**Kick-off: gear-shift servo for the small truck range**

Our customer sells radio-controlled trucks online and needs a small position servo to shift their two-speed gearboxes. It goes into new trucks and is posted as a spare that owners fit themselves. Volume is 200,000 a year. We don't want any back with a torn lead, or fitted back to front.

**Work**
- 180° of travel, with hard stops no more than 5° past each end.
- 0.18 N m at stall and 0.06 N m steady: a 6 N (0.6 kg) side push on a 10 mm arm.
- 500°/s unloaded at 4.8 V.
- Gears that won't engage can block the arm for minutes. The servo must survive that.
- Dust and grit, but no wet running.

**Supply and command**
- 4.8 to 6 V from the receiver, 0.6 A (3.6 W) at most.
- Pulses at 50 Hz, 0.5 to 2.5 ms for full travel.
- Three-way plug, 1.25 mm pitch, PicoBlade pattern. The receiver is 55 mm from the case. The lead must stand a 10 N pull.

**Fit**
- 9 g class: 10 g at most with lead.
- It drops into a plate window of 23.5 x 12.5 mm and is held by two M2 screws at 27.5 mm centres.
- The output axis is on the centre line, 5.9 mm from the window's middle toward the lead end.
- A 1.6 mm keying hole, 1 mm deep, lies 14.3 mm from the middle toward the lead. Seen from above with the lead on the right, it is 3.5 mm above the centre line.
- Free room: 35 mm along the plate, 17.5 mm below its top face, and 10.5 mm above it without the arm.
- The arm is new and will be made to suit the servo's coupling.

**Maker**
We are a precision moulding shop with hand-assembly benches. Our gear hobs begin at module 0.3, and the line has no time to ream plastic bores.

## Design

**What the arm and the window leave open**

1. **The reduction is almost fixed by the ratings.** At stall the arm pushes with 0.18 N m / 10 mm = 18 N. The window allows a case 12 mm wide, and with walls of about 0.8 mm the motor can be 10 mm across. A bought brushed motor of 8 x 10 x 12 mm gives 1.35 mN m at stall and 17,000 rpm unloaded. It draws 4.8 V / 8 ohm = 0.6 A, exactly the supply limit. With 90% per mesh over four meshes, torque needs 0.18 / (0.00135 x 0.656) = 203:1. Speed allows at most 17,000 x 6 / 500 = 204:1. Whole teeth give 202:1.

2. **Four spur stages.** Three stages would need 5.9:1 each, so a 53-tooth wheel on a 9-tooth pinion. Wheels can be only about 10 mm across here, which makes the last module about 0.18, and that mesh would carry about 40 N. Four stages let the modules grow with the torque: 0.2, 0.25, 0.3 and 0.4, with 9/48, 9/39, 9/30 and 8/21 teeth.

3. **Two gear axes besides the motor's.** An axis for every gear would put four centre distances of nearly 6 mm in a row, about 23 mm before any wheel radius. Instead the first and third gears turn on a fixed pin in the middle of the case, and the second idles on the output shaft, 5.9 mm away. The motor stands upright, 5.7 mm to the other side. Lying down, it would need a crown gear.

**Teeth that must take a blocked shift**

4. **Materials.** The fast first gear is acetal. The slower ones are glass-filled nylon, PBT and nylon in turn, so no gear runs on its like. The last three stages have 25° teeth, which are thicker at the root. The output wheel's tooth force is 179 N mm / 4.27 mm = 42 N. On a 3.2 mm face at module 0.4, with a form factor of about 0.5, that is 66 MPa, against about 110 for moist filled nylon. The root notch uses up most of the difference.

5. **Motor pinion.** Module 0.2 is below our hobs, so it is metal injection moulded in stainless steel.

6. **Gear pin.** The last mesh pushes with about 47 N near the pin's upper end. As a point load on the 7.65 mm between deck and socket, that is 47 x 5.8 x 1.85 / 7.65 = 66 N mm, or 66 / 0.098 = 670 MPa in a 1 mm pin, so the pin is a hardened dowel.

**An output that stays under the height limit**

7. **Socket instead of a male spline.** The tower's ring ends 9.2 mm above the plate, so only 1.3 mm would be left for a male spline. The output ends as a flush disc with a 15-tooth socket, 3.2 mm across and 1.5 mm deep. Below it is a 0.85 mm pilot for the arm's screw. No spline sticks out to be knocked in the post. The price is that common horns don't fit.

8. **Bearings and thrust.** The 4.83 mm neck runs in the tower with 0.07 mm of play, since nylon swells. The 1.2 mm steel shaft runs in the deck with 0.03 mm. A push on the output passes through the shaft's head and the second gear into a boss of the deck. A pull goes into the tower's roof. The potentiometer takes neither, because the shaft's flat slides in it.

9. **Stops.** A 30° lug on the output wheel meets ribs under the roof at 92° each way. The potentiometer's 210° covers that.

**A case that keeps four meshes in line**

10. **Three parts, split at a deck.** A two-part shell with a loose bearing plate would add another fit between the bearings. Here the middle part's deck carries motor, sensor, pin and shaft, and all the plastic gears drop onto it in the open. Two keys with 0.02 mm of play put the top bearings over the lower ones. Four 1 x 18 mm screws clamp all three parts.

11. **Filled PBT.** It is stiff, and takes up far less water than nylon, which would shift the gear centres.

12. **Fitting it the right way round.** A pip under the ear on the lead's side drops into the plate's keying hole. Turned round, the servo won't seat.

**Current, heat and the lead**

13. **Board.** It is 18 x 9.4 mm and lies flat under motor and sensor, hanging on their soldered tags and legs. The bridge holds the current to 0.6 A at 6 V too, so stall torque doesn't rise. After 2 s against a block the controller falls back to a third of the torque. The motor's heat drops from 0.6² x 8 = 2.9 W to 0.2² x 8 = 0.3 W.

14. **Lead.** Three 0.9 mm wires make a slack arch inside. A soft collar is squeezed from 1.9 to 1.6 mm high as the case closes, and grips them.

**Making**

- Case parts: injection moulded in PBT-GF30, with draft away from the seams. In the middle case, and likewise in the top case, the bores for gear pin and output and the key features come from one mould half. Ground core pins must hold 0.01 mm, since nothing is reamed.
- Plastic gears: injection moulded. Gate scars lie in dimples 0.4 mm deep, where they can't rub.
- Output gear: moulded over its shaft, which is headed, hardened and ground from 420 stainless.
- Collar: injection moulded in TPE, with a side core for the wires.
- Board: two-layer FR4, assembled in a panel.
- Bought: motor, 5 kilohm potentiometer with a sprung D bore, 1 x 10 mm dowel, four screws, wires, plug and contacts.

**Assembly and service**

1. Press the pin into the deck and the pinion onto the motor.
2. Solder the finished lead, motor and potentiometer to the tested board, in a jig with the deck's two seats.
3. Push this core up into the middle case, with a spot of adhesive on each unit.
4. Grease the first, second and third gears and drop them on. Slide the output shaft through.
5. Lower the top case and trim the neutral in the controller.
6. Clip on the collar, push it into its fork, close the bottom case and drive the screws.

The same four screws open it for a new gear set. They cut their own threads, so they must go back lightly.

**Check against the brief**

- Travel and stops: met, ±90° with stops 2° beyond, of 5° allowed.
- Stall torque: 0.00135 x 202 x 0.656 = 0.179 N m, which is 0.18 only when rounded, with nothing to spare for losses in the bridge or a warm winding at 4.8 V. A motor with more torque and speed at slightly less current must be found, since the bridge has to be set below 0.6 A. To be tested, as mesh efficiency is assumed.
- Steady torque: 0.06 N m, a third of stall. To be tested.
- Speed: 504°/s from the motor's unloaded speed, which gear drag is likely to bring below 500. This too needs the better motor. To be tested with grease in.
- Supply: 0.6 A and 3.6 W by the bridge's limit, plus about 5 mA for the logic, which is too much. The bridge must be set lower by that and its own tolerance. To be tested.
- Blocked arm: the motor's heat falls to 0.3 W after 2 s. The teeth are the weak spot: a stall brings their roots close to the material's strength, with about 101 of 110 MPa in the nylon. Many hard stalls, or a blow on the arm, can strip them. The roots must be worked out for warmth and repeated stalls, and the last mesh widened if they fall short. To be tested, also warm.
- Dust: stepped lips, no gaskets. To be tested.
- Mass: about 9 g of the 10 g allowed, partly from estimated weights. To be weighed with the lead.
- Window: missed for a straight drop. The 23.3 x 12 mm body passes. The collar makes it 23.9 mm long at the lead, and the wires leave there too, so the servo has to go in tilted, lead end first, with the soft flange pressed aside. To be tried on the truck. Before release, the lead's exit must be set back into the case by at least 1.6 mm, so that the flange and the folded wires stay within the body's length. What has to be worked out is a new layout of tongue, collar and board: that far back, the tongue would block the potentiometer and the board's end would block the collar, since both go in from below. The model doesn't have this change yet: its collar still stands out past the body.
- Room: met, with 31.2 of 35 mm over the ears, 15.7 of 17.5 mm below and 9.4 of 10.5 mm above.
- Screw centres, output axis and keying hole: met, drawn at 27.5, 5.9 and 14.3 / 3.5 mm as asked.
- Command pulses: to be tested.
- Lead: met for length, about 64 mm free for the 55 mm. The 10 N pull is to be tested.

Two more points are open. The shaft's head is only 2.2 mm long, because the socket and pilot sit above it, so its hub is highly stressed at stall. How highly has to be worked out before the mould is cut. Lost motion at the output is an estimated 2° or a little more, to be measured.

design.py (build123d, millimetres) builds the pieces and their assembly, and ends with product, the parts list, where each made piece names the folder of its shop programs. Its other words: bodies: what moves as one, the first standing still; joins: how the copies of a body hold; joints: a tree, each at 0 in the pose drawn; stops: copies that meet at the end of a range; couples: gears, screws, belts and cables; cables: drawn only; order: each copy with the way it comes from, and how far; show: about six seconds of the product at work; stands: false if it is held, hung or bolted down; mounted: what a wall, door or bench holds; yearly: how many are made in a year; spec: the ratings, loads, sizes and flows of such a product; drives: what moves each axis; tools: tool points with their payload.

FILE: design.py
"""Micro gear-shift servo, 9 g class: brushed motor, four spur stages and a potentiometer in a three-part case."""
from collections import namedtuple
from math import acos, atan, cos, hypot, pi, radians, sin, tan

from build123d import *


# Case. It is widest at the lower seam and has draft both ways from there.
LENGTH = 23.3
WIDTH = 12
BOTTOM_H, MIDDLE_H, TOP_H, TOWER_H = 7.9, 7.8, 5.1, 3.4
DRAFT, RIB_DRAFT = 1, 0.5
CORNER_R, EDGE_R, BASE_EDGE_R, BLEND_R, SEAM_BEVEL = 0.5, 0.4, 0.3, 0.25, 0.1
WALL, RIB, INSIDE_R, FLOOR_R = 1, 0.9, 0.3, 0.25
SEAM_PLAY, LIP_H, REBATE_W = 0.1, 0.6, 0.55
END_STEP_L, SIDE_STEP_L, SIDE_STEP_X = 5.8, 10.6, 3.2
END_LIP_L, SIDE_LIP_L, SIDE_LIP_X, LEAD_IN = 6.2, 5, -6.2, 0.15
DECK_T, WELL_DEPTH, PINION_WELL_D, BOSS_WELL_D, TRAY_DEPTH = 1.5, 0.7, 6.4, 9, 0.2
KEY_W, KEY_L, KEY_H, KEY_SPAN, KEY_PLAY = 1, 0.8, 0.9, 10.5, 0.02
EAR_SPAN, EAR_T, EAR_CHAMFER = 31.2, 1.3, 1
EAR_HOLE_D, EAR_HOLE_PITCH = 2.2, 27.5  # 9 g servo mount, for M2 screws
PIP_D, PIP_H, PIP_R, PIP_AT = 1.4, 0.75, 0.45, (14.3, 3.5)
LOBE_D, SMALL_LOBE_D, WAIST_R = 11, 6, 0.6
RING_D, RING_TOP_D, RING_H, RING_FOOT_H = 6.1, 5.2, 0.7, 0.35
PEG_D, PEG_H, CROWN_R = 2, 0.9, 0.3
RECESS_L, RECESS_H = 2.4, 0.9
SCREW_X = 10.35
SCREW_Y, POST_R, POST_CORNER_R = 4.7, 1.25, 1
SCREW_D, SCREW_L, SCREW_HEAD_D, SCREW_HEAD_H = 1, 18, 1.9, 0.8
SCREW_HOLE_D, PILOT_D, PILOT_DEPTH = 1.15, 0.85, 3.9
HANG = 23.7

# Axes
PIN_X, OUTPUT_X = 0, 5.9
TRAVEL, OVERTRAVEL = 180, 2  # as commanded, and from each end of that to its hard stop

# Gears; shift and addendum in modules. The last three stages have 25 degree teeth, which are thicker at the root.
Gear = namedtuple("Gear", "teeth module pressure_angle shift addendum")
MOTOR_PINION, FIRST_WHEEL = Gear(9, 0.2, 20, 0.5, 0.85), Gear(48, 0.2, 20, -0.5, 0.95)
FIRST_PINION, SECOND_WHEEL = Gear(9, 0.25, 25, 0.3, 0.9), Gear(39, 0.25, 25, -0.68, 0.85)
SECOND_PINION, THIRD_WHEEL = Gear(9, 0.3, 25, 0.55, 0.78), Gear(30, 0.3, 25, -0.38, 1.05)
THIRD_PINION, OUTPUT_WHEEL = Gear(8, 0.4, 25, 0.2, 0.95), Gear(21, 0.4, 25, 0.06, 0.85)
STAGES = [(MOTOR_PINION, FIRST_WHEEL), (FIRST_PINION, SECOND_WHEEL), (SECOND_PINION, THIRD_WHEEL), (THIRD_PINION, OUTPUT_WHEEL)]
BACKLASH, FLANK_DEPTH = 0.04, 0.75  # of each mesh; and how many modules a wheel's flank runs on under its shifted pitch circle
PINION_FACE, FIRST_FACE, SECOND_FACE, THIRD_FACE, OUTPUT_FACE = 1.5, 0.8, 0.9, 1.9, 3.2
FACE_GAP, END_PLAY, TIP_GAP = 0.2, 0.15, 0.12  # the end play is that of each axis's whole stack
RUNNING_PLAY, NECK_PLAY, SLIP_PLAY, PIN_PRESS = 0.03, 0.07, 0.02, 0.01  # of holes moulded on ground core pins, which hold 0.01; the nylon neck swells by up to 0.03
THRUST_D, THRUST_H, HUB_D, JOURNAL_BOSS_D, NEST_DEPTH = 2.4, 0.1, 1.8, 3, 0.3
GATES, GATE_CIRCLE_D, DIMPLE_D, DIMPLE_DEPTH = 3, 5.4, 1.2, 0.4
PIN_D, PIN_L, PIN_BOSS_D, PIN_SOCKET_DEPTH = 1, 10, 2.6, 1.2  # ISO 8734 dowel
PINION_PRESS, FINE_LEAD_IN = 0.015, 0.07

# Output
SPLINE_TEETH, SPLINE_D, SPLINE_ROOT_D, SPLINE_DEPTH, SPLINE_LEAD_IN = 15, 3.2, 2.7, 1.5, 0.3  # socket for the shift arm's splined stub, 15T x 3.2
SPLINE_ROOT_SHARE, SPLINE_TIP_SHARE = 0.84, 0.16  # a tooth's widths, as shares of the pitch
NECK_BORE, NECK_LEAD_IN, SHOULDER_D = 4.9, 0.3, 5.6
LUG_ANGLE, LUG_H, TRACK_DEPTH, STOP_ANGLE = 30, 0.65, 0.65, 20
CORING_D, CORING_DEPTH, GATE_PAD_W, OUTPUT_DIMPLE_D = (3.6, 5.6), 0.8, 2, 1.5
SHAFT_D, SHAFT_FLAT, SHAFT_L, SHAFT_FLAT_L, SHAFT_HEAD_D, SHAFT_HEAD_L = 1.2, 0.9, 7, 2.3, 2, 2.2

# Motor, potentiometer and board
MOTOR_D, MOTOR_FLATS, MOTOR_L, MOTOR_CAP_L, MOTOR_SHAFT_D = 10, 8, 12, 1.8, 1
MOTOR_NOSE_D, MOTOR_NOSE_H, ARMATURE_D, ARMATURE_L = 3, 0.6, 6, 7
TAG_Y, TAG_W, TAG_T, TAG_HOLE_D, NOSE_HOLE_D = 3.3, 0.9, 0.3, 1.2, 3.4
POT_D, POT_BACK_W, POT_H, POT_BUSH_D, POT_BUSH_H, POT_HUB_D = 7.6, 5.6, 3.2, 2.4, 0.3, 1.8
LEG_Y, LEG_PITCH, LEG_W, LEG_TIP_W, LEG_T, LEG_HOLE_D = 3.4, 1.8, 1.2, 0.6, 0.3, 0.9
UNIT_GAP, UNIT_PLAY, POINT_W = 0.2, 0.05, 0.2  # inside the motor and the potentiometer; and the points of their tags and legs
SEAT_PLAY, RIB_L, MOTOR_RIB_H, MOTOR_RIB_PITCH, POT_RIB_PITCH = 0.1, 1.5, 5, 3, 4
BOARD_L, BOARD_W, BOARD_T, BOARD_CHAMFER, TAIL = 18, 9.4, 0.8, 0.9, 0.35
LEDGE_PITCH, LEDGE_L, LEDGE_W, LEDGE_GAP = 15.4, 1.2, 0.55, 0.2
PAD_X, PAD_Y, PAD_PITCH, PAD_HOLE_D = 2.4, 0.6, 1.35, 0.6  # where the lead is soldered through the board

# Lead
LEAD_Z, WIRE_D, COLLAR_H, COLLAR_FLANGE_T = 3.8, 0.9, 1.9, 0.7
COLLAR_W, COLLAR_NECK_W, COLLAR_SLIT, COLLAR_SQUEEZE, FORK_SQUEEZE = 5.3, 3.9, 0.5, 0.3, 0.1
TONGUE_W, TONGUE_LEAD_IN, SLACK_R = 5.7, 0.3, 2.7
PLUG_PITCH, PLUG_L, PLUG_W, PLUG_T, PLUG_FLANGE_W, PLUG_FLANGE_L = 1.25, 4, 4.2, 2.6, 5.5, 0.7  # PicoBlade, 3 ways
PLUG_NOSE_L, PLUG_WINDOW_L, PLUG_WINDOW_DEPTH, PLUG_GROOVE_W, PLUG_GROOVE_DEPTH = 0.35, 1, 0.5, 0.3, 0.1
PLUG_RAIL_W, PLUG_RAIL_H, PLUG_MOUTH = 0.5, 0.6, 0.45
CONTACT_L, CONTACT_W, CONTACT_T, CONTACT_Y, CONTACT_GAP = 3.3, 0.8, 1.7, -0.1, 0.3
PLUG_AT, PLUG_ROLL, PLUG_TILT = (-14.2, 0, 3), 35, 5
# The black wire's way as (x, z, twist of the three about it)
LEAD_WAY = [(14.5, 27, 8), (16.2, 26.1, 15), (18.2, 24.3, 6), (20.3, 21.9, 0), (22.1, 19.4, -5), (24, 16, -15), (24.6, 12.7, -18), (23.7, 9.3, -12),
            (20.9, 5.9, 0), (16.4, 3.8, 15), (12.4, 3.8, 35), (8.3, 4.2, 55), (4.3, 4.5, 62), (0.2, 4.8, 70), (-3.8, 4.5, 65), (-6.5, 4.1, 58), (-10.5, 4.1, 55)]

# Ratings
VOLTS, MOTOR_OHMS, MOTOR_RPM, MOTOR_STALL, MESH_EFFICIENCY = 4.8, 8, 17000, 0.00135, 0.9  # the stall in N m
TOP_VOLTS, LIMIT_AMPS = 6, 0.6  # the bridge holds the current, and so the torque, to that of a stall at VOLTS
POT_ANGLE = 210
ARM, ARM_RISE = 10, 1.2  # radius of the shift arm, and its middle's height above the output, at which it clears the peg

# Worked-out sizes
SLOPE = tan(radians(DRAFT))
DECK_Z = BOTTOM_H + MIDDLE_H
DECK_L, DECK_W = LENGTH - 2 * MIDDLE_H * SLOPE, WIDTH - 2 * MIDDLE_H * SLOPE
MOTOR_X = PIN_X - (MOTOR_PINION.teeth + FIRST_WHEEL.teeth) * MOTOR_PINION.module / 2
KEY_X = (PIN_X + OUTPUT_X) / 2
MOUNT_Z = DECK_Z - DECK_T  # the deck's underside, which motor and potentiometer stand against
BOARD_Z = MOUNT_Z - MOTOR_L - BOARD_T
FIRST_Z = THRUST_H - WELL_DEPTH  # these heights count from the deck
SECOND_Z = FIRST_Z + FIRST_FACE + FACE_GAP
THIRD_Z = SECOND_Z + SECOND_FACE + FACE_GAP
OUTPUT_Z = THIRD_Z + THIRD_FACE + FACE_GAP
BOSS_Z = SECOND_Z + NEST_DEPTH
SHAFT_Z = OUTPUT_Z - THRUST_H
CEILING_Z = OUTPUT_Z + OUTPUT_FACE + THRUST_H + END_PLAY
TOWER_Z = TOP_H + TOWER_H
RING_Z = TOWER_Z + RING_H
PINION_Z = -WELL_DEPTH
PINION_BORE = MOTOR_SHAFT_D - PINION_PRESS
PIN_Z = CEILING_Z + PIN_SOCKET_DEPTH - PIN_L
PIN_BORE, SHAFT_BORE = PIN_D + RUNNING_PLAY, SHAFT_D + RUNNING_PLAY
NECK_D = NECK_BORE - NECK_PLAY
STOP_AT = TRAVEL / 2 + OVERTRAVEL
OUTPUT_GATE_X = -sum(CORING_D) / 4
COLLAR_X = LENGTH / 2 - (BOTTOM_H - LEAD_Z) * SLOPE - WALL / 2
COLLAR_L = WALL + SEAM_PLAY + 2 * COLLAR_FLANGE_T
SLOT_DEPTH = BOTTOM_H - LEAD_Z + COLLAR_H / 2
SCREWS = [(sx * SCREW_X, sy * SCREW_Y) for sx in (-1, 1) for sy in (-1, 1)]
TAGS = [(MOTOR_X, side * TAG_Y) for side in (1, -1)]
LEGS = [(OUTPUT_X + k * LEG_PITCH, LEG_Y) for k in (-1, 0, 1)]
PADS = [(PAD_X, PAD_Y + k * PAD_PITCH) for k in (-1, 0, 1)]
RATIOS = [wheel.teeth / pinion.teeth for pinion, wheel in STAGES]
REDUCTION = RATIOS[0] * RATIOS[1] * RATIOS[2] * RATIOS[3]  # 202 to 1
STALL_TORQUE = round(MOTOR_STALL * REDUCTION * MESH_EFFICIENCY ** len(STAGES), 2)  # 0.18 N m
SPEED = round(MOTOR_RPM * 6 / REDUCTION)  # about 500 degrees a second, 0.12 s for 60
UP, DOWN = (Align.CENTER, Align.CENTER, Align.MIN), (Align.CENTER, Align.CENTER, Align.MAX)


def level(z):
    return Plane.XY.offset(z)


def under(z):
    """The level z with its normal downward."""
    return Plane((0, 0, z), x_dir=(1, 0, 0), z_dir=(0, 0, -1))


def polar(radius, angle):
    return radius * cos(angle), radius * sin(angle)


def tip_radius(gear):
    return gear.module * (gear.teeth / 2 + gear.shift + gear.addendum)


def gear_outline(gear):
    """Involute teeth, one on +x, with a full radius in each root. A pinion's flanks run down to its base circle."""
    teeth, module, alpha = gear.teeth, gear.module, radians(gear.pressure_angle)
    base, tip, pitch = module * teeth / 2 * cos(alpha), tip_radius(gear), 2 * pi / teeth
    foot = base if teeth < 17 else module * (teeth / 2 + gear.shift - FLANK_DEPTH)
    half_at_base = (pi / 2 + 2 * gear.shift * tan(alpha) - BACKLASH / 2 / module) / teeth + tan(alpha) - alpha
    low, high = tan(acos(base / foot)), tan(acos(base / tip))
    rolls = [low + (high - low) * k / 5 for k in range(6)]
    flank = [(base * hypot(1, roll), half_at_base - roll + atan(roll)) for roll in rolls]
    normal = pitch / 2 - half_at_base + low  # from the middle of the gap to where the foot's normal meets the base circle
    root = base * (1 / cos(normal) - tan(normal) + low)
    with BuildSketch() as outline:
        with BuildLine():
            for k in range(teeth):
                rising = [polar(radius, k * pitch - half) for radius, half in flank]
                falling = [polar(radius, k * pitch + half) for radius, half in reversed(flank)]
                Spline(*rising)
                ThreePointArc(rising[-1], polar(tip, k * pitch), falling[0])
                Spline(*falling)
                ThreePointArc(falling[-1], polar(root, (k + 0.5) * pitch), polar(foot, (k + 1) * pitch - flank[0][1]))
        make_face()
    return outline.sketch


def sector(radius, angle):
    """A slice of a disc, centred on +x."""
    with BuildSketch() as piece:
        with BuildLine():
            arc = CenterArc((0, 0), radius, -angle / 2, angle)
            Polyline(arc @ 1, (0, 0), arc @ 0)
        make_face()
    return piece.sketch


def room(mouth, length, width, depth):
    """The drafted inside of a case part, with a post round the screw in each corner."""
    with BuildPart() as inside:
        with BuildSketch(mouth) as outline:
            Rectangle(length - 2 * WALL, width - 2 * WALL)
            with GridLocations(2 * (SCREW_X + POST_R), 2 * (SCREW_Y + POST_R), 2, 2):
                RectangleRounded(4 * POST_R, 4 * POST_R, POST_CORNER_R, mode=Mode.SUBTRACT)
            fillet([v for v in outline.vertices() if abs(v.X) > length / 2 - WALL - 0.01 or abs(v.Y) > width / 2 - WALL - 0.01], INSIDE_R)
        extrude(amount=depth)
        draft(inside.faces().sort_by(Axis.Z)[1:-1], mouth, DRAFT)
        fillet(inside.edges().group_by(Axis(mouth.origin, mouth.z_dir))[-1], FLOOR_R)
    return inside.part


def lobes(large_d, small_d, waist):
    """The tower's outline: a lobe about the output and one about the gear pin."""
    large, small, apart = large_d / 2, small_d / 2, OUTPUT_X - PIN_X
    angle = acos((apart**2 + (small + waist) ** 2 - (large + waist) ** 2) / (2 * apart * (small + waist)))
    pin, output = Vector(PIN_X, 0), Vector(OUTPUT_X, 0)
    centres = [pin + polar(small + waist, side * angle) for side in (1, -1)]
    on_small = [pin + (centre - pin).normalized() * small for centre in centres]
    on_large = [output + (centre - output).normalized() * large for centre in centres]
    with BuildSketch() as outline:
        with BuildLine():
            ThreePointArc(on_small[0], pin - (small, 0), on_small[1])
            RadiusArc(on_small[1], on_large[1], waist)
            ThreePointArc(on_large[1], output + (large, 0), on_large[0])
            RadiusArc(on_large[0], on_small[0], waist)
        make_face()
    return outline.sketch


def rebate_outline(play):
    """The step of the lower seam: along the motor's end wall and both sides, clear of the screw posts and the motor."""
    inset = 2 * (WALL - REBATE_W + play)
    with BuildSketch() as step:
        Rectangle((LENGTH - inset) / 2, END_STEP_L - 2 * play, align=(Align.MAX, Align.CENTER))
        with Locations((SIDE_STEP_X, 0)):
            Rectangle(SIDE_STEP_L - 2 * play, WIDTH - inset)
    return step.sketch


def motor_outline(play=0):
    with BuildSketch() as outline:
        Circle(MOTOR_D / 2 + play)
        Rectangle(MOTOR_FLATS + 2 * play, MOTOR_D + 1, mode=Mode.INTERSECT)
    return outline.sketch


def key_outline(play):
    """The two keys between top case and deck: one at each side wall, half way between the gear axes."""
    with BuildSketch() as keys:
        with Locations((KEY_X, 0)), GridLocations(0, KEY_SPAN - KEY_L, 1, 2):
            Rectangle(KEY_W - play, KEY_L - play)
    return keys.sketch


def slot_outline(width, floor, mouth):
    """A drafted slot across the end wall, from its floor to its mouth, which has a lead-in."""
    way = 1 if mouth > floor else -1
    half = width / 2 + abs(mouth - floor) * SLOPE
    side = [(width / 2, floor), (half, mouth - way * TONGUE_LEAD_IN), (half + TONGUE_LEAD_IN, mouth)]
    with BuildSketch(Plane.YZ.offset(COLLAR_X)) as slot:
        Polygon(*side, *[(-y, z) for y, z in reversed(side)], align=None)
    return slot.sketch


def screw_passage(z0, z1):
    """A clearance hole, drafted from both ends to its narrowest half way."""
    waist = SCREW_HOLE_D / 2
    mouth = waist + (z1 - z0) / 2 * tan(radians(RIB_DRAFT))
    with BuildPart() as passage:
        with BuildSketch(Plane.XZ):
            Polygon((0, z0), (mouth, z0), (waist, (z0 + z1) / 2), (mouth, z1), (0, z1), align=None)
        revolve(axis=Axis.Z)
    return passage.part


def shallow_seat(d, depth):
    """A flat-floored seat, rising from z = 0, with a lead-in."""
    with BuildPart() as seat:
        with BuildSketch(Plane.XZ):
            Polygon((0, 0), (d / 2 + LEAD_IN, 0), (d / 2, LEAD_IN), (d / 2, depth), (0, depth), align=None)
        revolve(axis=Axis.Z)
    return seat.part


def make_bottom_case():
    """Origin at the lower seam."""
    floor, board = WALL - BOTTOM_H, BOARD_Z - BOTTOM_H
    with BuildPart() as case:
        with BuildSketch(under(0)):
            RectangleRounded(LENGTH, WIDTH, CORNER_R)
        extrude(amount=BOTTOM_H, taper=DRAFT)
        fillet(case.edges().group_by(Axis.Z)[0], BASE_EDGE_R)
        chamfer(case.edges().group_by(Axis.Z)[-1], SEAM_BEVEL)
        add(room(under(0), LENGTH, WIDTH, -floor), mode=Mode.SUBTRACT)
        extrude(under(0) * rebate_outline(0), LIP_H + 2 * SEAM_PLAY, mode=Mode.SUBTRACT)
        # Room for the motor's round sides
        extrude(Pos(MOTOR_X, 0, board + BOARD_T - FACE_GAP) * motor_outline(SEAT_PLAY), BOTTOM_H, taper=-RIB_DRAFT, mode=Mode.SUBTRACT)
        # Tray under the solder joints, and ledges that catch the board in a knock; it hangs on the motor's tags and the potentiometer's legs
        with BuildSketch(level(floor)):
            RectangleRounded(BOARD_L - WALL, BOARD_W - 2 * (LEDGE_W + SEAM_PLAY), POST_CORNER_R)
        extrude(amount=-TRAY_DEPTH, mode=Mode.SUBTRACT)
        with BuildSketch(level(floor)):
            with GridLocations(LEDGE_PITCH, BOARD_W, 2, 2):
                Rectangle(LEDGE_L, 2 * LEDGE_W)
        extrude(amount=board - LEDGE_GAP - floor)
        # Slot for the middle case's tongue; only its floor meets the lead's collar
        extrude(slot_outline(TONGUE_W + 2 * SEAM_PLAY, -SLOT_DEPTH, 0), WALL, both=True, mode=Mode.SUBTRACT)
        # Open corner recesses for the screw heads
        with BuildSketch(level(-BOTTOM_H)):
            with GridLocations(LENGTH, WIDTH, 2, 2):
                RectangleRounded(2 * RECESS_L, 2 * RECESS_L, POST_CORNER_R)
        extrude(amount=RECESS_H, mode=Mode.SUBTRACT)
        with Locations(*SCREWS):
            add(screw_passage(RECESS_H - BOTTOM_H, 0), mode=Mode.SUBTRACT)
    return case.part


def make_middle_case():
    """Origin at the lower seam."""
    mount, pin_floor, tongue = MIDDLE_H - DECK_T, MIDDLE_H + PIN_Z, SLOT_DEPTH - SEAM_PLAY
    flat = MOTOR_FLATS / 2 + SEAT_PLAY
    with BuildPart() as case:
        with BuildSketch():
            RectangleRounded(LENGTH, WIDTH, CORNER_R)
        extrude(amount=MIDDLE_H, taper=DRAFT)
        chamfer(case.edges().group_by(Axis.Z)[-1], SEAM_BEVEL)
        add(room(level(0), LENGTH, WIDTH, mount), mode=Mode.SUBTRACT)
        # Lip into the bottom case
        with BuildSketch(under(0)):
            add(rebate_outline(SEAM_PLAY))
            Rectangle(LENGTH - 2 * WALL, WIDTH - 2 * WALL, mode=Mode.SUBTRACT)
        extrude(amount=LIP_H)
        # Forked tongue: it holds the collar by its neck while the bottom case goes on, and then squeezes it onto the wires
        with BuildSketch(under(0)):
            with Locations(((LENGTH - WALL) / 2, 0)):
                Rectangle(WALL, TONGUE_W + 2 * tongue * SLOPE)
        extrude(amount=tongue, taper=DRAFT)
        extrude(slot_outline(COLLAR_NECK_W - FORK_SQUEEZE, COLLAR_H - COLLAR_SQUEEZE - SLOT_DEPTH, -tongue), WALL, both=True, mode=Mode.SUBTRACT)
        # Motor pocket: side walls relieved right down to the seam, a cross wall and two ribs on the flats
        extrude(under(mount) * Pos(MOTOR_X, 0) * motor_outline(SEAT_PLAY), mount, taper=-RIB_DRAFT, mode=Mode.SUBTRACT)
        with BuildSketch(under(mount)):
            with Locations((MOTOR_X + flat + WALL / 2, 0)):
                Rectangle(WALL, WIDTH - WALL)
            with Locations((MOTOR_X - flat - RIB_L / 2, 0)), GridLocations(0, MOTOR_RIB_PITCH, 1, 2):
                Rectangle(RIB_L, WALL)
        extrude(amount=MOTOR_RIB_H, taper=RIB_DRAFT)
        # Boss for the gear pin
        with BuildSketch(under(mount)):
            with Locations((PIN_X, 0)):
                Circle(PIN_BOSS_D / 2)
        extrude(amount=mount - pin_floor + WALL, taper=RIB_DRAFT)
        # Ribs that clock the potentiometer by its flat back
        with BuildSketch(level(mount)):
            with Locations((OUTPUT_X, POT_D / 2 + SEAT_PLAY + RIB_L / 2)), GridLocations(POT_RIB_PITCH, 0, 2, 1):
                Rectangle(RIB, RIB_L)
        extrude(amount=-(POT_H - WALL))
        # Dust lips into the top case, clear of the wheels
        inset = 2 * (WALL + SEAM_PLAY) + RIB
        with BuildSketch(level(MIDDLE_H)):
            with Locations(((inset - DECK_L) / 2, 0)):
                Rectangle(RIB, END_LIP_L)
            with Locations((SIDE_LIP_X, 0)), GridLocations(0, DECK_W - inset, 1, 2):
                Rectangle(SIDE_LIP_L, RIB)
        extrude(amount=LIP_H, taper=5 * DRAFT)
        # The output shaft's lower journal, in a boss that bears the second gear and all downward thrust
        with Locations(level(MIDDLE_H - WELL_DEPTH)):
            with Locations((MOTOR_X, 0)):
                Cylinder(PINION_WELL_D / 2, WELL_DEPTH, align=UP, mode=Mode.SUBTRACT)
            with Locations((OUTPUT_X, 0)):
                Cylinder(BOSS_WELL_D / 2, WELL_DEPTH, align=UP, mode=Mode.SUBTRACT)
                Cylinder(JOURNAL_BOSS_D / 2, WELL_DEPTH + BOSS_Z, align=UP)
            # Well for the first wheel, with its thrust pad
            with Locations((PIN_X, 0)):
                Cylinder(tip_radius(FIRST_WHEEL) + TIP_GAP, WELL_DEPTH + BOSS_Z, align=UP, mode=Mode.SUBTRACT)
                Cylinder(THRUST_D / 2, THRUST_H, align=UP)
        with Locations((OUTPUT_X, 0, MIDDLE_H + BOSS_Z)):
            Hole(SHAFT_BORE / 2)
        with Locations((PIN_X, 0, MIDDLE_H + FIRST_Z)):
            CounterSinkHole((PIN_D - PIN_PRESS) / 2, PIN_D / 2 + LEAD_IN, FIRST_Z - PIN_Z, 90)
        # Pockets for the top case's keys, formed by the same steel as pin seat and journal; they open into the wells, which leaves no thin web
        with Locations((KEY_X, 0, MIDDLE_H)):
            Box(KEY_W, KEY_SPAN, WELL_DEPTH, align=DOWN, mode=Mode.SUBTRACT)
        fillet(case.edges(Select.LAST).filter_by(Axis.Z).sort_by_distance((KEY_X, 0, MIDDLE_H))[:4], BLEND_R)
        extrude(level(MIDDLE_H) * key_outline(0), -KEY_H - SEAM_PLAY, mode=Mode.SUBTRACT)
        # Seats of the motor's and the potentiometer's noses
        for x, d, depth in ((MOTOR_X, MOTOR_NOSE_D + SLIP_PLAY, DECK_T), (OUTPUT_X, POT_BUSH_D + UNIT_PLAY, POT_BUSH_H + UNIT_PLAY)):
            with Locations((x, 0, mount)):
                add(shallow_seat(d, depth), mode=Mode.SUBTRACT)
        with Locations(*SCREWS):
            add(screw_passage(0, MIDDLE_H), mode=Mode.SUBTRACT)
    return case.part


def make_top_case():
    """Origin at the upper seam, which is the ears' underside."""
    roof = TOP_H - WALL
    with BuildPart() as case:
        with BuildSketch():
            RectangleRounded(DECK_L, DECK_W, CORNER_R)
        extrude(amount=TOP_H, taper=DRAFT)
        fillet(case.edges().group_by(Axis.Z)[-1], EDGE_R)
        # Ears, with a blend into each end wall
        with BuildSketch() as ears:
            Rectangle(EAR_SPAN, DECK_W)
            chamfer(ears.vertices(), EAR_CHAMFER)
        extrude(amount=EAR_T + BLEND_R, taper=DRAFT)
        with BuildSketch(Plane.XZ):
            with Locations((0, EAR_T + EAR_SPAN / 4)), GridLocations(DECK_L - 2 * (EAR_T + BLEND_R) * SLOPE + EAR_SPAN / 2, 0, 2, 1):
                RectangleRounded(EAR_SPAN / 2, EAR_SPAN / 2, BLEND_R)
        extrude(amount=WIDTH, both=True, mode=Mode.SUBTRACT)
        with Locations(level(EAR_T)), GridLocations(EAR_HOLE_PITCH, 0, 2, 1):
            Hole(EAR_HOLE_D / 2)
        # Locating pip under the ear on the lead's side
        with Locations(PIP_AT):
            Cylinder(PIP_D / 2, PIP_H, align=DOWN)
        fillet(case.edges().group_by(Axis.Z)[0], PIP_R)
        # Tower, with the bevelled ring and the crowned peg, both blended into its roof
        extrude(level(TOP_H - CORNER_R) * lobes(LOBE_D, SMALL_LOBE_D, WAIST_R), TOWER_H + CORNER_R, taper=RIB_DRAFT)
        fillet(case.edges().group_by(Axis.Z)[-1], EDGE_R)
        with Locations((OUTPUT_X, 0, TOWER_Z)):
            Cylinder(RING_D / 2, RING_H, align=UP)
        chamfer(case.edges().group_by(Axis.Z)[-1], (RING_D - RING_TOP_D) / 2, RING_H - RING_FOOT_H, reference=case.faces().sort_by(Axis.Z)[-1])
        with Locations((PIN_X, 0, TOWER_Z)):
            Cylinder(PEG_D / 2, PEG_H, align=UP)
        fillet(case.edges().group_by(Axis.Z)[-1], CROWN_R)
        tower_top = case.faces().filter_by(Plane.XY).filter_by_position(Axis.Z, TOWER_Z - 0.01, TOWER_Z + 0.01)[0]
        fillet([edge for foot in tower_top.inner_wires() for edge in foot.edges()], BLEND_R)
        # Gear chamber, with the walls relieved round the wheels
        add(room(level(0), DECK_L, DECK_W, roof), mode=Mode.SUBTRACT)
        for x, wheel, top in ((PIN_X, FIRST_WHEEL, roof), (OUTPUT_X, SECOND_WHEEL, THIRD_Z + END_PLAY), (OUTPUT_X, OUTPUT_WHEEL, roof)):
            with BuildSketch(under(top)):
                with Locations((x, 0)):
                    Circle(tip_radius(wheel) + TIP_GAP)
            extrude(amount=top, taper=-RIB_DRAFT, mode=Mode.SUBTRACT)
        chamber = lobes(2 * (tip_radius(OUTPUT_WHEEL) + TIP_GAP), 2 * (tip_radius(THIRD_PINION) + TIP_GAP), INSIDE_R)
        extrude(level(roof) * chamber, CEILING_Z + TRACK_DEPTH - roof, mode=Mode.SUBTRACT)
        # Two ribs run on past the seam as keys, which put both upper bearings over the lower ones
        extrude(key_outline(KEY_PLAY), roof, taper=-RIB_DRAFT)
        extrude(key_outline(KEY_PLAY), -KEY_H)
        chamfer(case.edges().group_by(Axis.Z)[0], LEAD_IN)
        # Under the tower's roof: the pin's boss, and a half collar whose two arms are the hard stops
        with BuildSketch(level(CEILING_Z)):
            with Locations((OUTPUT_X, 0)):
                add(sector(RING_D / 2, 360 - 2 * STOP_AT - LUG_ANGLE), rotation=180)
                with PolarLocations(0, 2, STOP_AT + (LUG_ANGLE + STOP_ANGLE) / 2, 360 - 2 * STOP_AT - LUG_ANGLE - STOP_ANGLE, endpoint=True):
                    add(sector(LOBE_D / 2 - WALL / 2, STOP_ANGLE))
            with Locations((PIN_X, 0)):
                Circle(PEG_D / 2 + LEAD_IN)
        extrude(amount=TRACK_DEPTH)
        # The output's journal, the gear pin's socket and the screws' pilot holes
        with Locations(under(CEILING_Z)):
            with Locations((OUTPUT_X, 0)):
                CounterSinkHole(NECK_BORE / 2, NECK_D / 2 + LEAD_IN, TOWER_H, 90)
            with Locations((PIN_X, 0)):
                CounterSinkHole((PIN_D + SLIP_PLAY) / 2, PIN_D / 2 + LEAD_IN, PIN_SOCKET_DEPTH + FACE_GAP, 90)
        with Locations(under(0)), Locations(*SCREWS):
            CounterSinkHole(PILOT_D / 2, SCREW_HOLE_D / 2, PILOT_DEPTH, 90)
    return case.part


def compound_gear(wheel, face, pinion, height, bore, mouth, hub=0):
    """A wheel, with a gap on +x, the next pinion on top of it and a hub below; origin on the wheel's underside. The bore has a lead-in at the plane mouth."""
    with BuildPart() as gear:
        extrude(Rot(0, 0, 180 / wheel.teeth) * gear_outline(wheel), face)
        extrude(level(face) * gear_outline(pinion), height - face)
        if hub:
            Cylinder(HUB_D / 2, hub, align=DOWN)
        with Locations(mouth):
            CounterSinkHole(bore / 2, (bore - RUNNING_PLAY) / 2 + LEAD_IN, height + hub, 90)
        # The gate scars lie in dimples, where they can't rub
        with PolarLocations(GATE_CIRCLE_D / 2, GATES):
            Cylinder(DIMPLE_D / 2, DIMPLE_DEPTH, align=UP, mode=Mode.SUBTRACT)
    return gear.part


def make_first_gear():
    """Its pinion ends level with the second wheel, so that the thin rim is short enough to fill."""
    return compound_gear(FIRST_WHEEL, FIRST_FACE, FIRST_PINION, SECOND_Z + SECOND_FACE - FIRST_Z, PIN_BORE, under(0))


def make_second_gear():
    height = SHAFT_Z - SECOND_Z
    with BuildPart() as gear:
        add(compound_gear(SECOND_WHEEL, SECOND_FACE, SECOND_PINION, height, SHAFT_BORE, level(height)))
        # It nests on the deck's boss until the output shaft goes through it
        add(shallow_seat(JOURNAL_BOSS_D + 2 * SEAT_PLAY, NEST_DEPTH), mode=Mode.SUBTRACT)
    return gear.part


def make_third_gear():
    """Its hub stands on the first gear's pinion."""
    return compound_gear(THIRD_WHEEL, THIRD_FACE, THIRD_PINION, CEILING_Z - THIRD_Z - END_PLAY, PIN_BORE, under(-FACE_GAP), hub=FACE_GAP)


def keyed_outline(d, across):
    """A round with a flat toward +x."""
    with BuildSketch() as outline:
        Circle(d / 2)
        with Locations((across, 0)):
            Rectangle(d, d, mode=Mode.SUBTRACT)
    return outline.sketch


def make_output_shaft():
    """Origin under the knurled head, which is moulded into the output gear and stands on the second gear.

    The shank bears the second gear and runs in the deck; below that, its flat slides in the potentiometer and only turns it.
    """
    with BuildPart() as shaft:
        Cylinder(SHAFT_HEAD_D / 2, SHAFT_HEAD_L, align=UP)
        fillet(shaft.edges().group_by(Axis.Z)[-1], BLEND_R)
        Cylinder(SHAFT_D / 2, SHAFT_L, align=DOWN)
        chamfer(shaft.edges().group_by(Axis.Z)[0], LEAD_IN)
        with Locations((SHAFT_FLAT, 0, -SHAFT_L)):
            Box(SHAFT_D, SHAFT_D, SHAFT_FLAT_L, align=UP, mode=Mode.SUBTRACT)
    return shaft.part


def make_output_gear():
    """Origin on the wheel's underside; the lug and the shaft's flat point to +x at neutral."""
    top = RING_Z - OUTPUT_Z
    with BuildPart() as gear:
        # Wheel and thrust shoulder
        extrude(gear_outline(OUTPUT_WHEEL), OUTPUT_FACE)
        with Locations(level(OUTPUT_FACE)):
            Cylinder(SHOULDER_D / 2, THRUST_H, align=UP)
            # The neck ends as a disc, flush with the tower's ring
            Cylinder(NECK_D / 2, top - OUTPUT_FACE, align=UP)
        chamfer(gear.edges().group_by(Axis.Z)[-1], NECK_LEAD_IN)
        # Stop lug, solid down through teeth that never mesh
        extrude(sector(tip_radius(OUTPUT_WHEEL), LUG_ANGLE), OUTPUT_FACE + LUG_H)
        with BuildSketch():
            Circle(CORING_D[1] / 2)
            Circle(CORING_D[0] / 2, mode=Mode.SUBTRACT)
        extrude(amount=CORING_DEPTH, taper=2 * DRAFT, mode=Mode.SUBTRACT)
        # A pad bridges the coring and takes the gate, whose scar lies in a dimple, clear of the third wheel
        with BuildSketch(under(CORING_DEPTH)):
            with Locations((OUTPUT_GATE_X, 0)):
                Rectangle(GATE_PAD_W, GATE_PAD_W)
        extrude(amount=CORING_DEPTH - DIMPLE_DEPTH, taper=2 * DRAFT)
        with Locations((OUTPUT_GATE_X, 0)):
            Cylinder(OUTPUT_DIMPLE_D / 2, DIMPLE_DEPTH, align=UP, mode=Mode.SUBTRACT)
        with Locations(level(SHAFT_Z - OUTPUT_Z)):
            add(make_output_shaft(), mode=Mode.SUBTRACT)
        # Splined socket for the shift arm, whose hub seats on the disc
        with BuildSketch(level(top)):
            step = 2 * pi / SPLINE_TEETH
            tooth = [(SPLINE_ROOT_D, -SPLINE_ROOT_SHARE), (SPLINE_D, -SPLINE_TIP_SHARE), (SPLINE_D, SPLINE_TIP_SHARE), (SPLINE_ROOT_D, SPLINE_ROOT_SHARE)]
            Polygon(*[polar(d / 2, (k + share / 2) * step) for k in range(SPLINE_TEETH) for d, share in tooth], align=None)
        extrude(amount=-SPLINE_DEPTH, mode=Mode.SUBTRACT)
        with Locations(level(top)):
            CounterSinkHole(PILOT_D / 2, SPLINE_ROOT_D / 2 + SPLINE_LEAD_IN, SPLINE_DEPTH, 90)
        # Pilot for the arm's 1 mm tapping screw, from the socket's floor down to the shaft's head
        with Locations(level(top - SPLINE_DEPTH)):
            CounterSinkHole(PILOT_D / 2, SCREW_HOLE_D / 2, top - SPLINE_DEPTH, 90)
    return gear.part


def make_motor_pinion(bore=PINION_BORE):
    # Metal injection moulded instead of hobbed in brass, since hobs begin at module 0.3
    with BuildPart() as pinion:
        extrude(gear_outline(MOTOR_PINION), PINION_FACE)
        with Locations(under(0)):
            CounterSinkHole(bore / 2, MOTOR_SHAFT_D / 2 + FINE_LEAD_IN, PINION_FACE, 90)
    return pinion.part


def make_collar():
    """Origin in the middle of the end wall; the lead runs along x."""
    with BuildPart() as collar:
        with BuildSketch(Plane.YZ):
            RectangleRounded(COLLAR_W, COLLAR_H, CROWN_R)
            SlotOverall(3 * WIRE_D, WIRE_D, mode=Mode.SUBTRACT)
            # Slit in one side, through which it is clipped over the finished lead
            Rectangle(COLLAR_W, COLLAR_SLIT, align=(Align.MIN, Align.CENTER), mode=Mode.SUBTRACT)
        extrude(amount=COLLAR_L / 2, both=True)
        with GridLocations(0, COLLAR_W, 1, 2):
            Box(COLLAR_L - 2 * COLLAR_FLANGE_T, COLLAR_W - COLLAR_NECK_W, COLLAR_H, mode=Mode.SUBTRACT)
    return collar.part


def make_board():
    with BuildPart() as board:
        with BuildSketch() as outline:
            Rectangle(BOARD_L, BOARD_W)
            chamfer(outline.vertices(), BOARD_CHAMFER)
        extrude(amount=BOARD_T)
        with Locations((MOTOR_X, 0)):
            Hole(NOSE_HOLE_D / 2)
        for places, d in ((TAGS, TAG_HOLE_D), (LEGS, LEG_HOLE_D), (PADS, PAD_HOLE_D)):
            with Locations(*places):
                Hole(d / 2)
    return board.part


def make_motor_can():
    """The motor's parts have their origin on its front face."""
    with BuildPart() as can:
        extrude(motor_outline(), MOTOR_CAP_L - MOTOR_L)
        fillet(can.edges().group_by(Axis.Z)[-1], EDGE_R)
        Cylinder(MOTOR_NOSE_D / 2, MOTOR_NOSE_H, align=UP)
        chamfer(can.edges().group_by(Axis.Z)[-1], LEAD_IN)
        with Locations(level(-WALL)):
            Cylinder(ARMATURE_D / 2 + UNIT_GAP, MOTOR_L, align=DOWN, mode=Mode.SUBTRACT)
        Hole(MOTOR_SHAFT_D / 2 + 0.02)
    return can.part


def make_motor_cap():
    with BuildPart() as cap:
        extrude(level(-MOTOR_L) * motor_outline(), MOTOR_CAP_L)
        with Locations(level(-MOTOR_L)):
            Cylinder(MOTOR_NOSE_D / 2, MOTOR_NOSE_H, align=DOWN)
            Cylinder(MOTOR_SHAFT_D / 2 + 0.02, MOTOR_CAP_L, align=UP, mode=Mode.SUBTRACT)
    return cap.part


def make_motor_tags():
    with BuildPart() as tags:
        with Locations(level(-MOTOR_L)), GridLocations(0, 2 * TAG_Y, 1, 2):
            Box(TAG_W, TAG_T, BOARD_T + TAIL, align=DOWN)
        chamfer(tags.edges().filter_by(Axis.Y).group_by(Axis.Z)[0], (TAG_W - POINT_W) / 2)
    return tags.part


def make_motor_rotor():
    with BuildPart() as rotor:
        with Locations(level(UNIT_PLAY - MOTOR_L)):
            Cylinder(MOTOR_SHAFT_D / 2, MOTOR_L - UNIT_PLAY + DECK_T + PINION_Z + PINION_FACE, align=UP)
        chamfer(rotor.edges().group_by(Axis.Z)[-1], 0.1)
        with BuildSketch(level(-WALL - UNIT_PLAY)):
            Circle(ARMATURE_D / 2)
            with PolarLocations(ARMATURE_D / 2, 3):
                SlotOverall(ARMATURE_D / 2, 0.8, mode=Mode.SUBTRACT)
        extrude(amount=-ARMATURE_L)
        with Locations(level(-WALL - UNIT_PLAY - ARMATURE_L)):
            Cylinder(MOTOR_SHAFT_D, MOTOR_L - MOTOR_CAP_L - WALL - ARMATURE_L - 2 * UNIT_PLAY, align=DOWN)
    return rotor.part


def make_potentiometer_body():
    """The potentiometer's parts have their origin on its front face."""
    with BuildPart() as body:
        with BuildSketch():
            Circle(POT_D / 2)
            Rectangle(POT_BACK_W, POT_D / 2, align=(Align.CENTER, Align.MIN))
        extrude(amount=-POT_H)
        chamfer(body.edges().group_by(Axis.Z)[-1], 2 * LEAD_IN)
        Cylinder(POT_BUSH_D / 2, POT_BUSH_H, align=UP)
        chamfer(body.edges().group_by(Axis.Z)[-1], 0.1)
        Hole(POT_HUB_D / 2 + UNIT_PLAY)
        with Locations(level(WALL - POT_H)):
            Cylinder(POT_D / 2 - WALL, WALL, align=UP, mode=Mode.SUBTRACT)
    return body.part


def make_potentiometer_legs():
    """Their shoulders stand on the board."""
    with BuildPart() as legs:
        with Locations((0, LEG_Y, -POT_H)), GridLocations(LEG_PITCH, 0, 3, 1):
            Box(LEG_W, LEG_T, MOTOR_L - POT_H, align=DOWN)
            Box(LEG_TIP_W, LEG_T, MOTOR_L - POT_H + BOARD_T + TAIL, align=DOWN)
        chamfer(legs.edges().filter_by(Axis.Y).group_by(Axis.Z)[0], (LEG_TIP_W - POINT_W) / 2)
    return legs.part


def make_potentiometer_shaft():
    """A hollow shaft that floats in the body. The flat of its bore is sprung, so that it follows the output shaft and lets it slide."""
    with BuildPart() as shaft:
        Cylinder(POT_HUB_D / 2, POT_H, align=DOWN)
        with Locations(level(WALL - POT_H + UNIT_PLAY)):
            Cylinder(POT_D / 2 - WALL - UNIT_GAP, WALL - 2 * UNIT_PLAY, align=UP)
        extrude(keyed_outline(SHAFT_D, SHAFT_FLAT), -POT_H, mode=Mode.SUBTRACT)
        CounterSinkHole(SHAFT_FLAT - SHAFT_D / 2, SHAFT_D / 2 + FINE_LEAD_IN, POT_H, 90)
    return shaft.part


def make_gear_pin():
    """A light press holds it upright in the deck while the gears go on; the socket under the peg steadies its top."""
    with BuildPart() as pin:
        Cylinder(PIN_D / 2, PIN_L, align=UP)
        chamfer(pin.edges().filter_by(GeomType.CIRCLE), 0.1)
    return pin.part


def make_screw():
    with BuildPart() as screw:
        Cylinder(SCREW_HEAD_D / 2, SCREW_HEAD_H, align=UP)
        fillet(screw.edges().group_by(Axis.Z)[-1], 0.4)
        Cylinder(SCREW_D / 2, SCREW_L, align=DOWN)
        chamfer(screw.edges().group_by(Axis.Z)[0], 0.35)
        with Locations(level(SCREW_HEAD_H)):
            for turn in (0, 90):
                Box(1.1, 0.25, SCREW_HEAD_H, rotation=(0, 0, turn), mode=Mode.SUBTRACT)
    return screw.part


def make_plug_housing():
    """Origin on the face that the wires enter; it plugs in toward -x."""
    rear = (Align.MAX, Align.CENTER, Align.CENTER)
    with BuildPart() as plug:
        Box(PLUG_L, PLUG_T, PLUG_W, align=rear)
        chamfer(plug.edges().group_by(Axis.X)[0], 0.25)
        with BuildSketch(Plane.XZ):
            Polygon((0, PLUG_FLANGE_W / 2), (-PLUG_FLANGE_L, PLUG_FLANGE_W / 2), (-2 * PLUG_FLANGE_L, PLUG_W / 2), (-2 * PLUG_FLANGE_L, -PLUG_W / 2),
                    (-PLUG_FLANGE_L, -PLUG_FLANGE_W / 2), (0, -PLUG_FLANGE_W / 2), align=None)
        extrude(amount=PLUG_T / 2, both=True)
        # Key rails
        with Locations(*[(0, PLUG_T / 2, side * PLUG_PITCH) for side in (-1, 1)]):
            Box(PLUG_L - PLUG_NOSE_L, 2 * PLUG_RAIL_H, PLUG_RAIL_W, align=rear)
        for k in (-1, 0, 1):
            with Locations((0, CONTACT_Y, k * PLUG_PITCH)):
                Box(PLUG_L - PLUG_NOSE_L, CONTACT_T, WIRE_D, align=rear, mode=Mode.SUBTRACT)
                Box(PLUG_L, PLUG_MOUTH, PLUG_MOUTH, align=rear, mode=Mode.SUBTRACT)
            with Locations((PLUG_WINDOW_L + PLUG_NOSE_L - PLUG_L, -PLUG_T / 2, k * PLUG_PITCH)):
                Box(PLUG_WINDOW_L, 2 * PLUG_WINDOW_DEPTH, WIRE_D, align=rear, mode=Mode.SUBTRACT)
            with Locations((-1.5 * PLUG_FLANGE_L, -PLUG_T / 2, k * PLUG_PITCH)):
                Box(PLUG_L / 2, 2 * PLUG_GROOVE_DEPTH, PLUG_GROOVE_W, align=rear, mode=Mode.SUBTRACT)
    return plug.part


def make_plug_contact():
    """Origin at its crimped end."""
    rear = (Align.MAX, Align.CENTER, Align.CENTER)
    with BuildPart() as contact:
        Box(CONTACT_L, CONTACT_T, CONTACT_W, align=rear)
        with Locations((PLUG_WINDOW_L - CONTACT_L, 0, 0)):
            Box(PLUG_WINDOW_L, CONTACT_T, CONTACT_GAP, align=rear, mode=Mode.SUBTRACT)
    return contact.part


PLUG = Pos(*PLUG_AT) * Rot(0, PLUG_TILT, 0) * Rot(PLUG_ROLL, 0, 0)
CONTACTS = [PLUG * Pos(CONTACT_L + PLUG_NOSE_L - PLUG_L, CONTACT_Y, k * PLUG_PITCH) for k in (1, 0, -1)]

def wire(number, colour):
    """Wire 0, 1 or 2 of the lead: up from its hole in the board, in a slack arch to the collar, and on to its contact."""
    y, exit_z = (number - 1) * WIRE_D, HANG + LEAD_Z
    pad = Vector(*PADS[number], HANG + BOARD_Z + BOARD_T)
    centre = [Vector(COLLAR_X + COLLAR_L / 2, 0, exit_z), *(Vector(x, 0, z) for x, z, _ in LEAD_WAY), Vector(PLUG_AT[0], 0, LEAD_WAY[-1][1])]
    way = [(pad, Vector(0, 0, 1)), (pad + Vector(SLACK_R, (y - pad.Y) / 3, SLACK_R), Vector(1, (y - pad.Y) / (2 * SLACK_R), 0)),
           (Vector(COLLAR_X - COLLAR_L / 2, y, exit_z), Vector(1, 0, 0)), (centre[0] + Vector(0, y, 0), Vector(1, 0, 0))]
    for before, here, after, (_, _, twist) in zip(centre, centre[1:], centre[2:], LEAD_WAY):
        along = ((here - before).normalized() + (after - here).normalized()).normalized()
        point = here + Vector(0, -WIRE_D, 0)
        for turn in (radians(twist), radians(twist) / 3)[:number]:
            point += (Vector(0, cos(turn), 0) + Vector(-along.Z, 0, along.X) * sin(turn)) * (WIRE_D + 0.1 * abs(sin(turn)))
        way.append((point, along))
    way.append((CONTACTS[number].position, Vector(-1, 0, 0)))
    return {"d": WIRE_D, "finish": colour, "through": [["case", list(point), list(direction.normalized())] for point, direction in way]}


if __name__ == "__main__":
    deck = HANG + DECK_Z
    motor, potentiometer = Pos(MOTOR_X, 0, HANG + MOUNT_Z), Pos(OUTPUT_X, 0, HANG + MOUNT_Z)
    screw, contact = make_screw(), make_plug_contact()
    assembly = Compound(children=[
        Pos(0, 0, HANG + BOTTOM_H) * make_middle_case(),  # Middle case-1
        Pos(0, 0, deck) * make_top_case(),  # Top case-1
        Pos(0, 0, HANG + BOTTOM_H) * make_bottom_case(),  # Bottom case-1
        *[Pos(x, y, HANG + RECESS_H) * Rot(180, 0, 0) * screw for x, y in SCREWS],  # Case screw
        Pos(PIN_X, 0, deck + PIN_Z) * make_gear_pin(),  # Gear pin-1
        Pos(MOTOR_X, 0, deck + PINION_Z) * make_motor_pinion(),  # Motor pinion-1
        Pos(PIN_X, 0, deck + FIRST_Z) * make_first_gear(),  # First gear-1
        Pos(OUTPUT_X, 0, deck + SECOND_Z) * Rot(0, 0, 180) * make_second_gear(),  # Second gear-1
        Pos(PIN_X, 0, deck + THIRD_Z) * make_third_gear(),  # Third gear-1
        Pos(OUTPUT_X, 0, deck + OUTPUT_Z) * make_output_gear(),  # Output gear-1
        Pos(OUTPUT_X, 0, deck + SHAFT_Z) * make_output_shaft(),  # Output shaft-1
        motor * make_motor_can(),  # Motor can-1
        motor * make_motor_cap(),  # Motor cap-1
        motor * make_motor_rotor(),  # Motor rotor-1
        motor * make_motor_tags(),  # Motor tags-1
        potentiometer * make_potentiometer_body(),  # Potentiometer body-1
        potentiometer * make_potentiometer_shaft(),  # Potentiometer shaft-1
        potentiometer * make_potentiometer_legs(),  # Potentiometer legs-1
        Pos(0, 0, HANG + BOARD_Z) * make_board(),  # Control board-1
        Pos(COLLAR_X, 0, HANG + LEAD_Z) * make_collar(),  # Lead collar-1
        PLUG * make_plug_housing(),  # Plug housing-1
        *[place * contact for place in CONTACTS],  # Plug contact
    ])

MOTOR = f"brushed DC motor M10, {MOTOR_FLATS} x {MOTOR_D} x {MOTOR_L}, shaft {MOTOR_SHAFT_D}, {VOLTS} V, {MOTOR_RPM} rpm, {MOTOR_STALL * 1000:.2f} mN m and {VOLTS / MOTOR_OHMS} A at stall"
POTENTIOMETER = f"servo potentiometer 5k linear, {POT_ANGLE} deg, hollow shaft with a sprung D bore {SHAFT_D} x {SHAFT_FLAT}"
CONNECTOR = f"plug, 3 ways at {PLUG_PITCH}, PicoBlade 51021 with crimp contacts, 1 A"
MOTOR_PARTS = ["Motor can-1", "Motor cap-1", "Motor rotor-1", "Motor tags-1"]
POTENTIOMETER_PARTS = ["Potentiometer body-1", "Potentiometer shaft-1", "Potentiometer legs-1"]
ARM_TIP = [OUTPUT_X, -ARM, HANG + DECK_Z + RING_Z + ARM_RISE]


def hinge(name, x, z, **more):
    return {"name": name, "type": "hinge", "on": "case", "moves": name, "at": [x, 0, HANG + DECK_Z + z], "axis": [0, 0, 1], **more}


product = {
    "name": "Micro gear-shift servo, 9 g",
    "yearly": 200000,
    "pieces": {
        "Top case": {"folder": "top_case", "material": "PBT-GF30", "finish": "#17171c plastic"},
        "Middle case": {"folder": "middle_case", "material": "PBT-GF30", "finish": "#17171c plastic"},
        "Bottom case": {"folder": "bottom_case", "material": "PBT-GF30", "finish": "#17171c plastic"},
        "Motor pinion": {"folder": "motor_pinion", "material": "stainless steel 316", "finish": "steel"},
        "First gear": {"folder": "first_gear", "material": "acetal (POM)", "finish": "white plastic"},
        # Filled grades for the three slow gears, and no gear runs on its like. At stall, which is the same at 4.8 and 6 V, with the meshes open by their play,
        # the nylon teeth bear 66 MPa (101 with the root notch) of 110 when moist, and the PBT teeth 84 (113) of 135; a third of that when holding
        "Second gear": {"folder": "second_gear", "material": "PA6-GF30", "finish": "white plastic"},
        "Third gear": {"folder": "third_gear", "material": "PBT-GF30", "finish": "white plastic"},
        "Output gear": {"folder": "output_gear", "material": "PA6-GF30", "finish": "#2c2c33 plastic"},
        "Output shaft": {"folder": "output_shaft", "material": "stainless steel 420", "finish": "steel"},
        "Lead collar": {"folder": "lead_collar", "material": "TPE", "finish": "black rubber"},
        "Control board": {"folder": "control_board", "material": "FR4", "finish": "green"},
        "Case screw": {"bought": f"TAPPING {SCREW_D}x{SCREW_L}", "finish": "nickel"},
        "Gear pin": {"bought": f"hardened dowel pin {PIN_D} m6 x {PIN_L}, steel, ISO 8734", "material": "hardened steel", "finish": "steel", "grams": 0.06},
        "Motor can": {"bought": MOTOR, "material": "steel, nickel plated", "finish": "nickel", "grams": 2},
        "Motor cap": {"bought": MOTOR, "material": "PA6", "finish": "black plastic", "grams": 0.2},
        "Motor rotor": {"bought": MOTOR, "material": "steel", "finish": "copper", "grams": 1},
        "Motor tags": {"bought": MOTOR, "material": "brass, tinned", "finish": "tin", "grams": 0.006},
        "Potentiometer body": {"bought": POTENTIOMETER, "material": "PBT-GF30", "finish": "#1f9a62 plastic", "grams": 0.35},
        "Potentiometer shaft": {"bought": POTENTIOMETER, "material": "acetal (POM)", "finish": "white plastic", "grams": 0.04},
        "Potentiometer legs": {"bought": POTENTIOMETER, "material": "brass, tinned", "finish": "tin", "grams": 0.09},
        "Plug housing": {"bought": CONNECTOR, "material": "PA6", "finish": "white plastic", "grams": 0.04},
        "Plug contact": {"bought": CONNECTOR, "material": "phosphor bronze, tinned", "finish": "tin", "grams": 0.01},
    },
    "bodies": {
        "case": ["Middle case-1", "Top case-1", "Bottom case-1"],
        "output": ["Output gear-1", "Output shaft-1", "Potentiometer shaft-1"],
        "third gear": ["Third gear-1"],
        "second gear": ["Second gear-1"],
        "first gear": ["First gear-1"],
        "rotor": ["Motor rotor-1", "Motor pinion-1"],
    },
    "joins": [
        ["Motor pinion-1", "Motor rotor-1", "press"],
        ["Output gear-1", "Output shaft-1", "overmould"],
        ["Gear pin-1", "Middle case-1", "press"],
        ["Motor can-1", "Middle case-1", "glue"],
        ["Potentiometer body-1", "Middle case-1", "glue"],
        ["Motor tags-1", "Control board-1", "solder"],
        ["Potentiometer legs-1", "Control board-1", "solder"],
    ],
    "joints": [
        hinge("output", OUTPUT_X, TOWER_Z, range=[-STOP_AT, STOP_AT]),  # from stop to stop; the controller keeps within TRAVEL
        hinge("third gear", PIN_X, THIRD_Z + THIRD_FACE),
        hinge("second gear", OUTPUT_X, SECOND_Z + SECOND_FACE),  # it idles on the output shaft, which turns with the output
        hinge("first gear", PIN_X, FIRST_Z + FIRST_FACE),
        hinge("rotor", MOTOR_X, -DECK_T),
    ],
    "stops": [{"joint": "output", "at": side * STOP_AT, "between": ["Output gear-1", "Top case-1"]} for side in (-1, 1)],
    "couples": [
        {"follows": "third gear", "drive": "output", "ratio": -RATIOS[3], "between": ["Third gear-1", "Output gear-1"]},
        {"follows": "second gear", "drive": "third gear", "ratio": -RATIOS[2], "between": ["Second gear-1", "Third gear-1"]},
        {"follows": "first gear", "drive": "second gear", "ratio": -RATIOS[1], "between": ["First gear-1", "Second gear-1"]},
        {"follows": "rotor", "drive": "first gear", "ratio": -RATIOS[0], "between": ["Motor pinion-1", "First gear-1"]},
    ],
    "drives": [{"joint": "output", "by": ["Motor can-1", "Motor rotor-1"], "rated": round(STALL_TORQUE / 3, 2), "peak": STALL_TORQUE, "speed": SPEED, "brake": False}],
    # The tool point is the tip of the truck's shift arm, which is not drawn, and the payload its steady sideways push of 6 N
    "tools": [{"on": "Output gear-1", "at": ARM_TIP, "payload_kg": 0.6}],
    # Supply: 4.8 to 6 V, 0.6 A at most, from the truck's receiver through the red and black wires to J1; the plug bears 1 A.
    # Logic: 3.3 V, 5 mA, from regulator U3, for controller U1 and the potentiometer.
    # Motor: H-bridge U2 (4 A, with a heat limit), which R2 sets to chop at 0.6 A, through the two tags soldered into the board.
    # Potentiometer: its three legs are soldered into the board; the wiper goes to the controller's converter.
    # Command: pulses at 50 Hz on the white wire, through R1 to the controller's timer, whose pin is pulled up inside; 1 to 2 ms give half the travel, 0.5 to 2.5 ms all of it.
    # Program: the servo loop, loaded through three pads under the board, while a fourth keeps the bridge from driving; after 2 s against a block it falls back to the steady torque.
    # There is no brake and no stop input: taking the supply away stops the drive.
    "cables": [wire(0, "black plastic"), wire(1, "#d0202a plastic"), wire(2, "#e4dfe8 plastic")],
    "order": [
        {"put": ["Middle case-1"]},
        {"put": ["Gear pin-1"], "from": [0, 0, 1], "travel": 10},
        {"group": "motor", "steps": [{"put": MOTOR_PARTS}, {"put": ["Motor pinion-1"], "from": [0, 0, 1], "travel": 5}]},
        # Motor and potentiometer are set into the board one by one, in the open, and soldered in a jig with the deck's two seats
        {"group": "core", "steps": [{"put": ["Control board-1"]}, {"put": ["@motor"], "from": [0, 0, 1], "travel": 8},
                                    {"put": POTENTIOMETER_PARTS, "from": [0, 0, 1], "travel": 8}]},
        {"put": ["@core"], "from": [0, 0, -1], "travel": 22},
        # Teeth, pin and journals get a film of silicone grease, which is not drawn
        {"put": ["First gear-1"], "from": [0, 0, 1], "travel": 12},
        {"put": ["Second gear-1"], "from": [0, 0, 1], "travel": 15},
        {"put": ["Third gear-1"], "from": [0, 0, 1], "travel": 18},
        {"group": "output", "steps": [{"put": ["Output shaft-1"]}, {"put": ["Output gear-1"], "from": [0, 0, 1], "travel": 5}]},
        {"put": ["@output"], "from": [0, 0, 1], "travel": 25},
        {"put": ["Top case-1"], "from": [0, 0, 1], "travel": 38},
        # The collar is clipped over the lead and pushed up into the tongue's fork, where it stays
        {"put": ["Lead collar-1"], "from": [0, 0, -1], "travel": 10},
        {"put": ["Bottom case-1"], "from": [0, 0, -1], "travel": 36},
        {"put": [f"Case screw-{k}" for k in (1, 2, 3, 4)], "from": [0, 0, -1], "travel": 56},
        {"put": ["Plug housing-1", *(f"Plug contact-{k}" for k in (1, 2, 3))], "from": [-1, 0, 0], "travel": 10},
    ],
    "show": [
        {"move": {"output": 45}, "seconds": 0.8},
        {"move": {"output": -45}, "seconds": 1.2},
        {"move": {"output": TRAVEL / 2}, "seconds": 1.4},
        {"move": {"output": -TRAVEL / 2}, "seconds": 1.8},
        {"move": {"output": 0}, "seconds": 1},
    ],
    "stands": False,
    "mounted": ["Top case-1"],
    "spec": {"grams": 9, "volts": TOP_VOLTS, "watts": round(TOP_VOLTS * LIMIT_AMPS, 1), "loads": [{"joint": "output", "newton_metres": STALL_TORQUE}]},
}
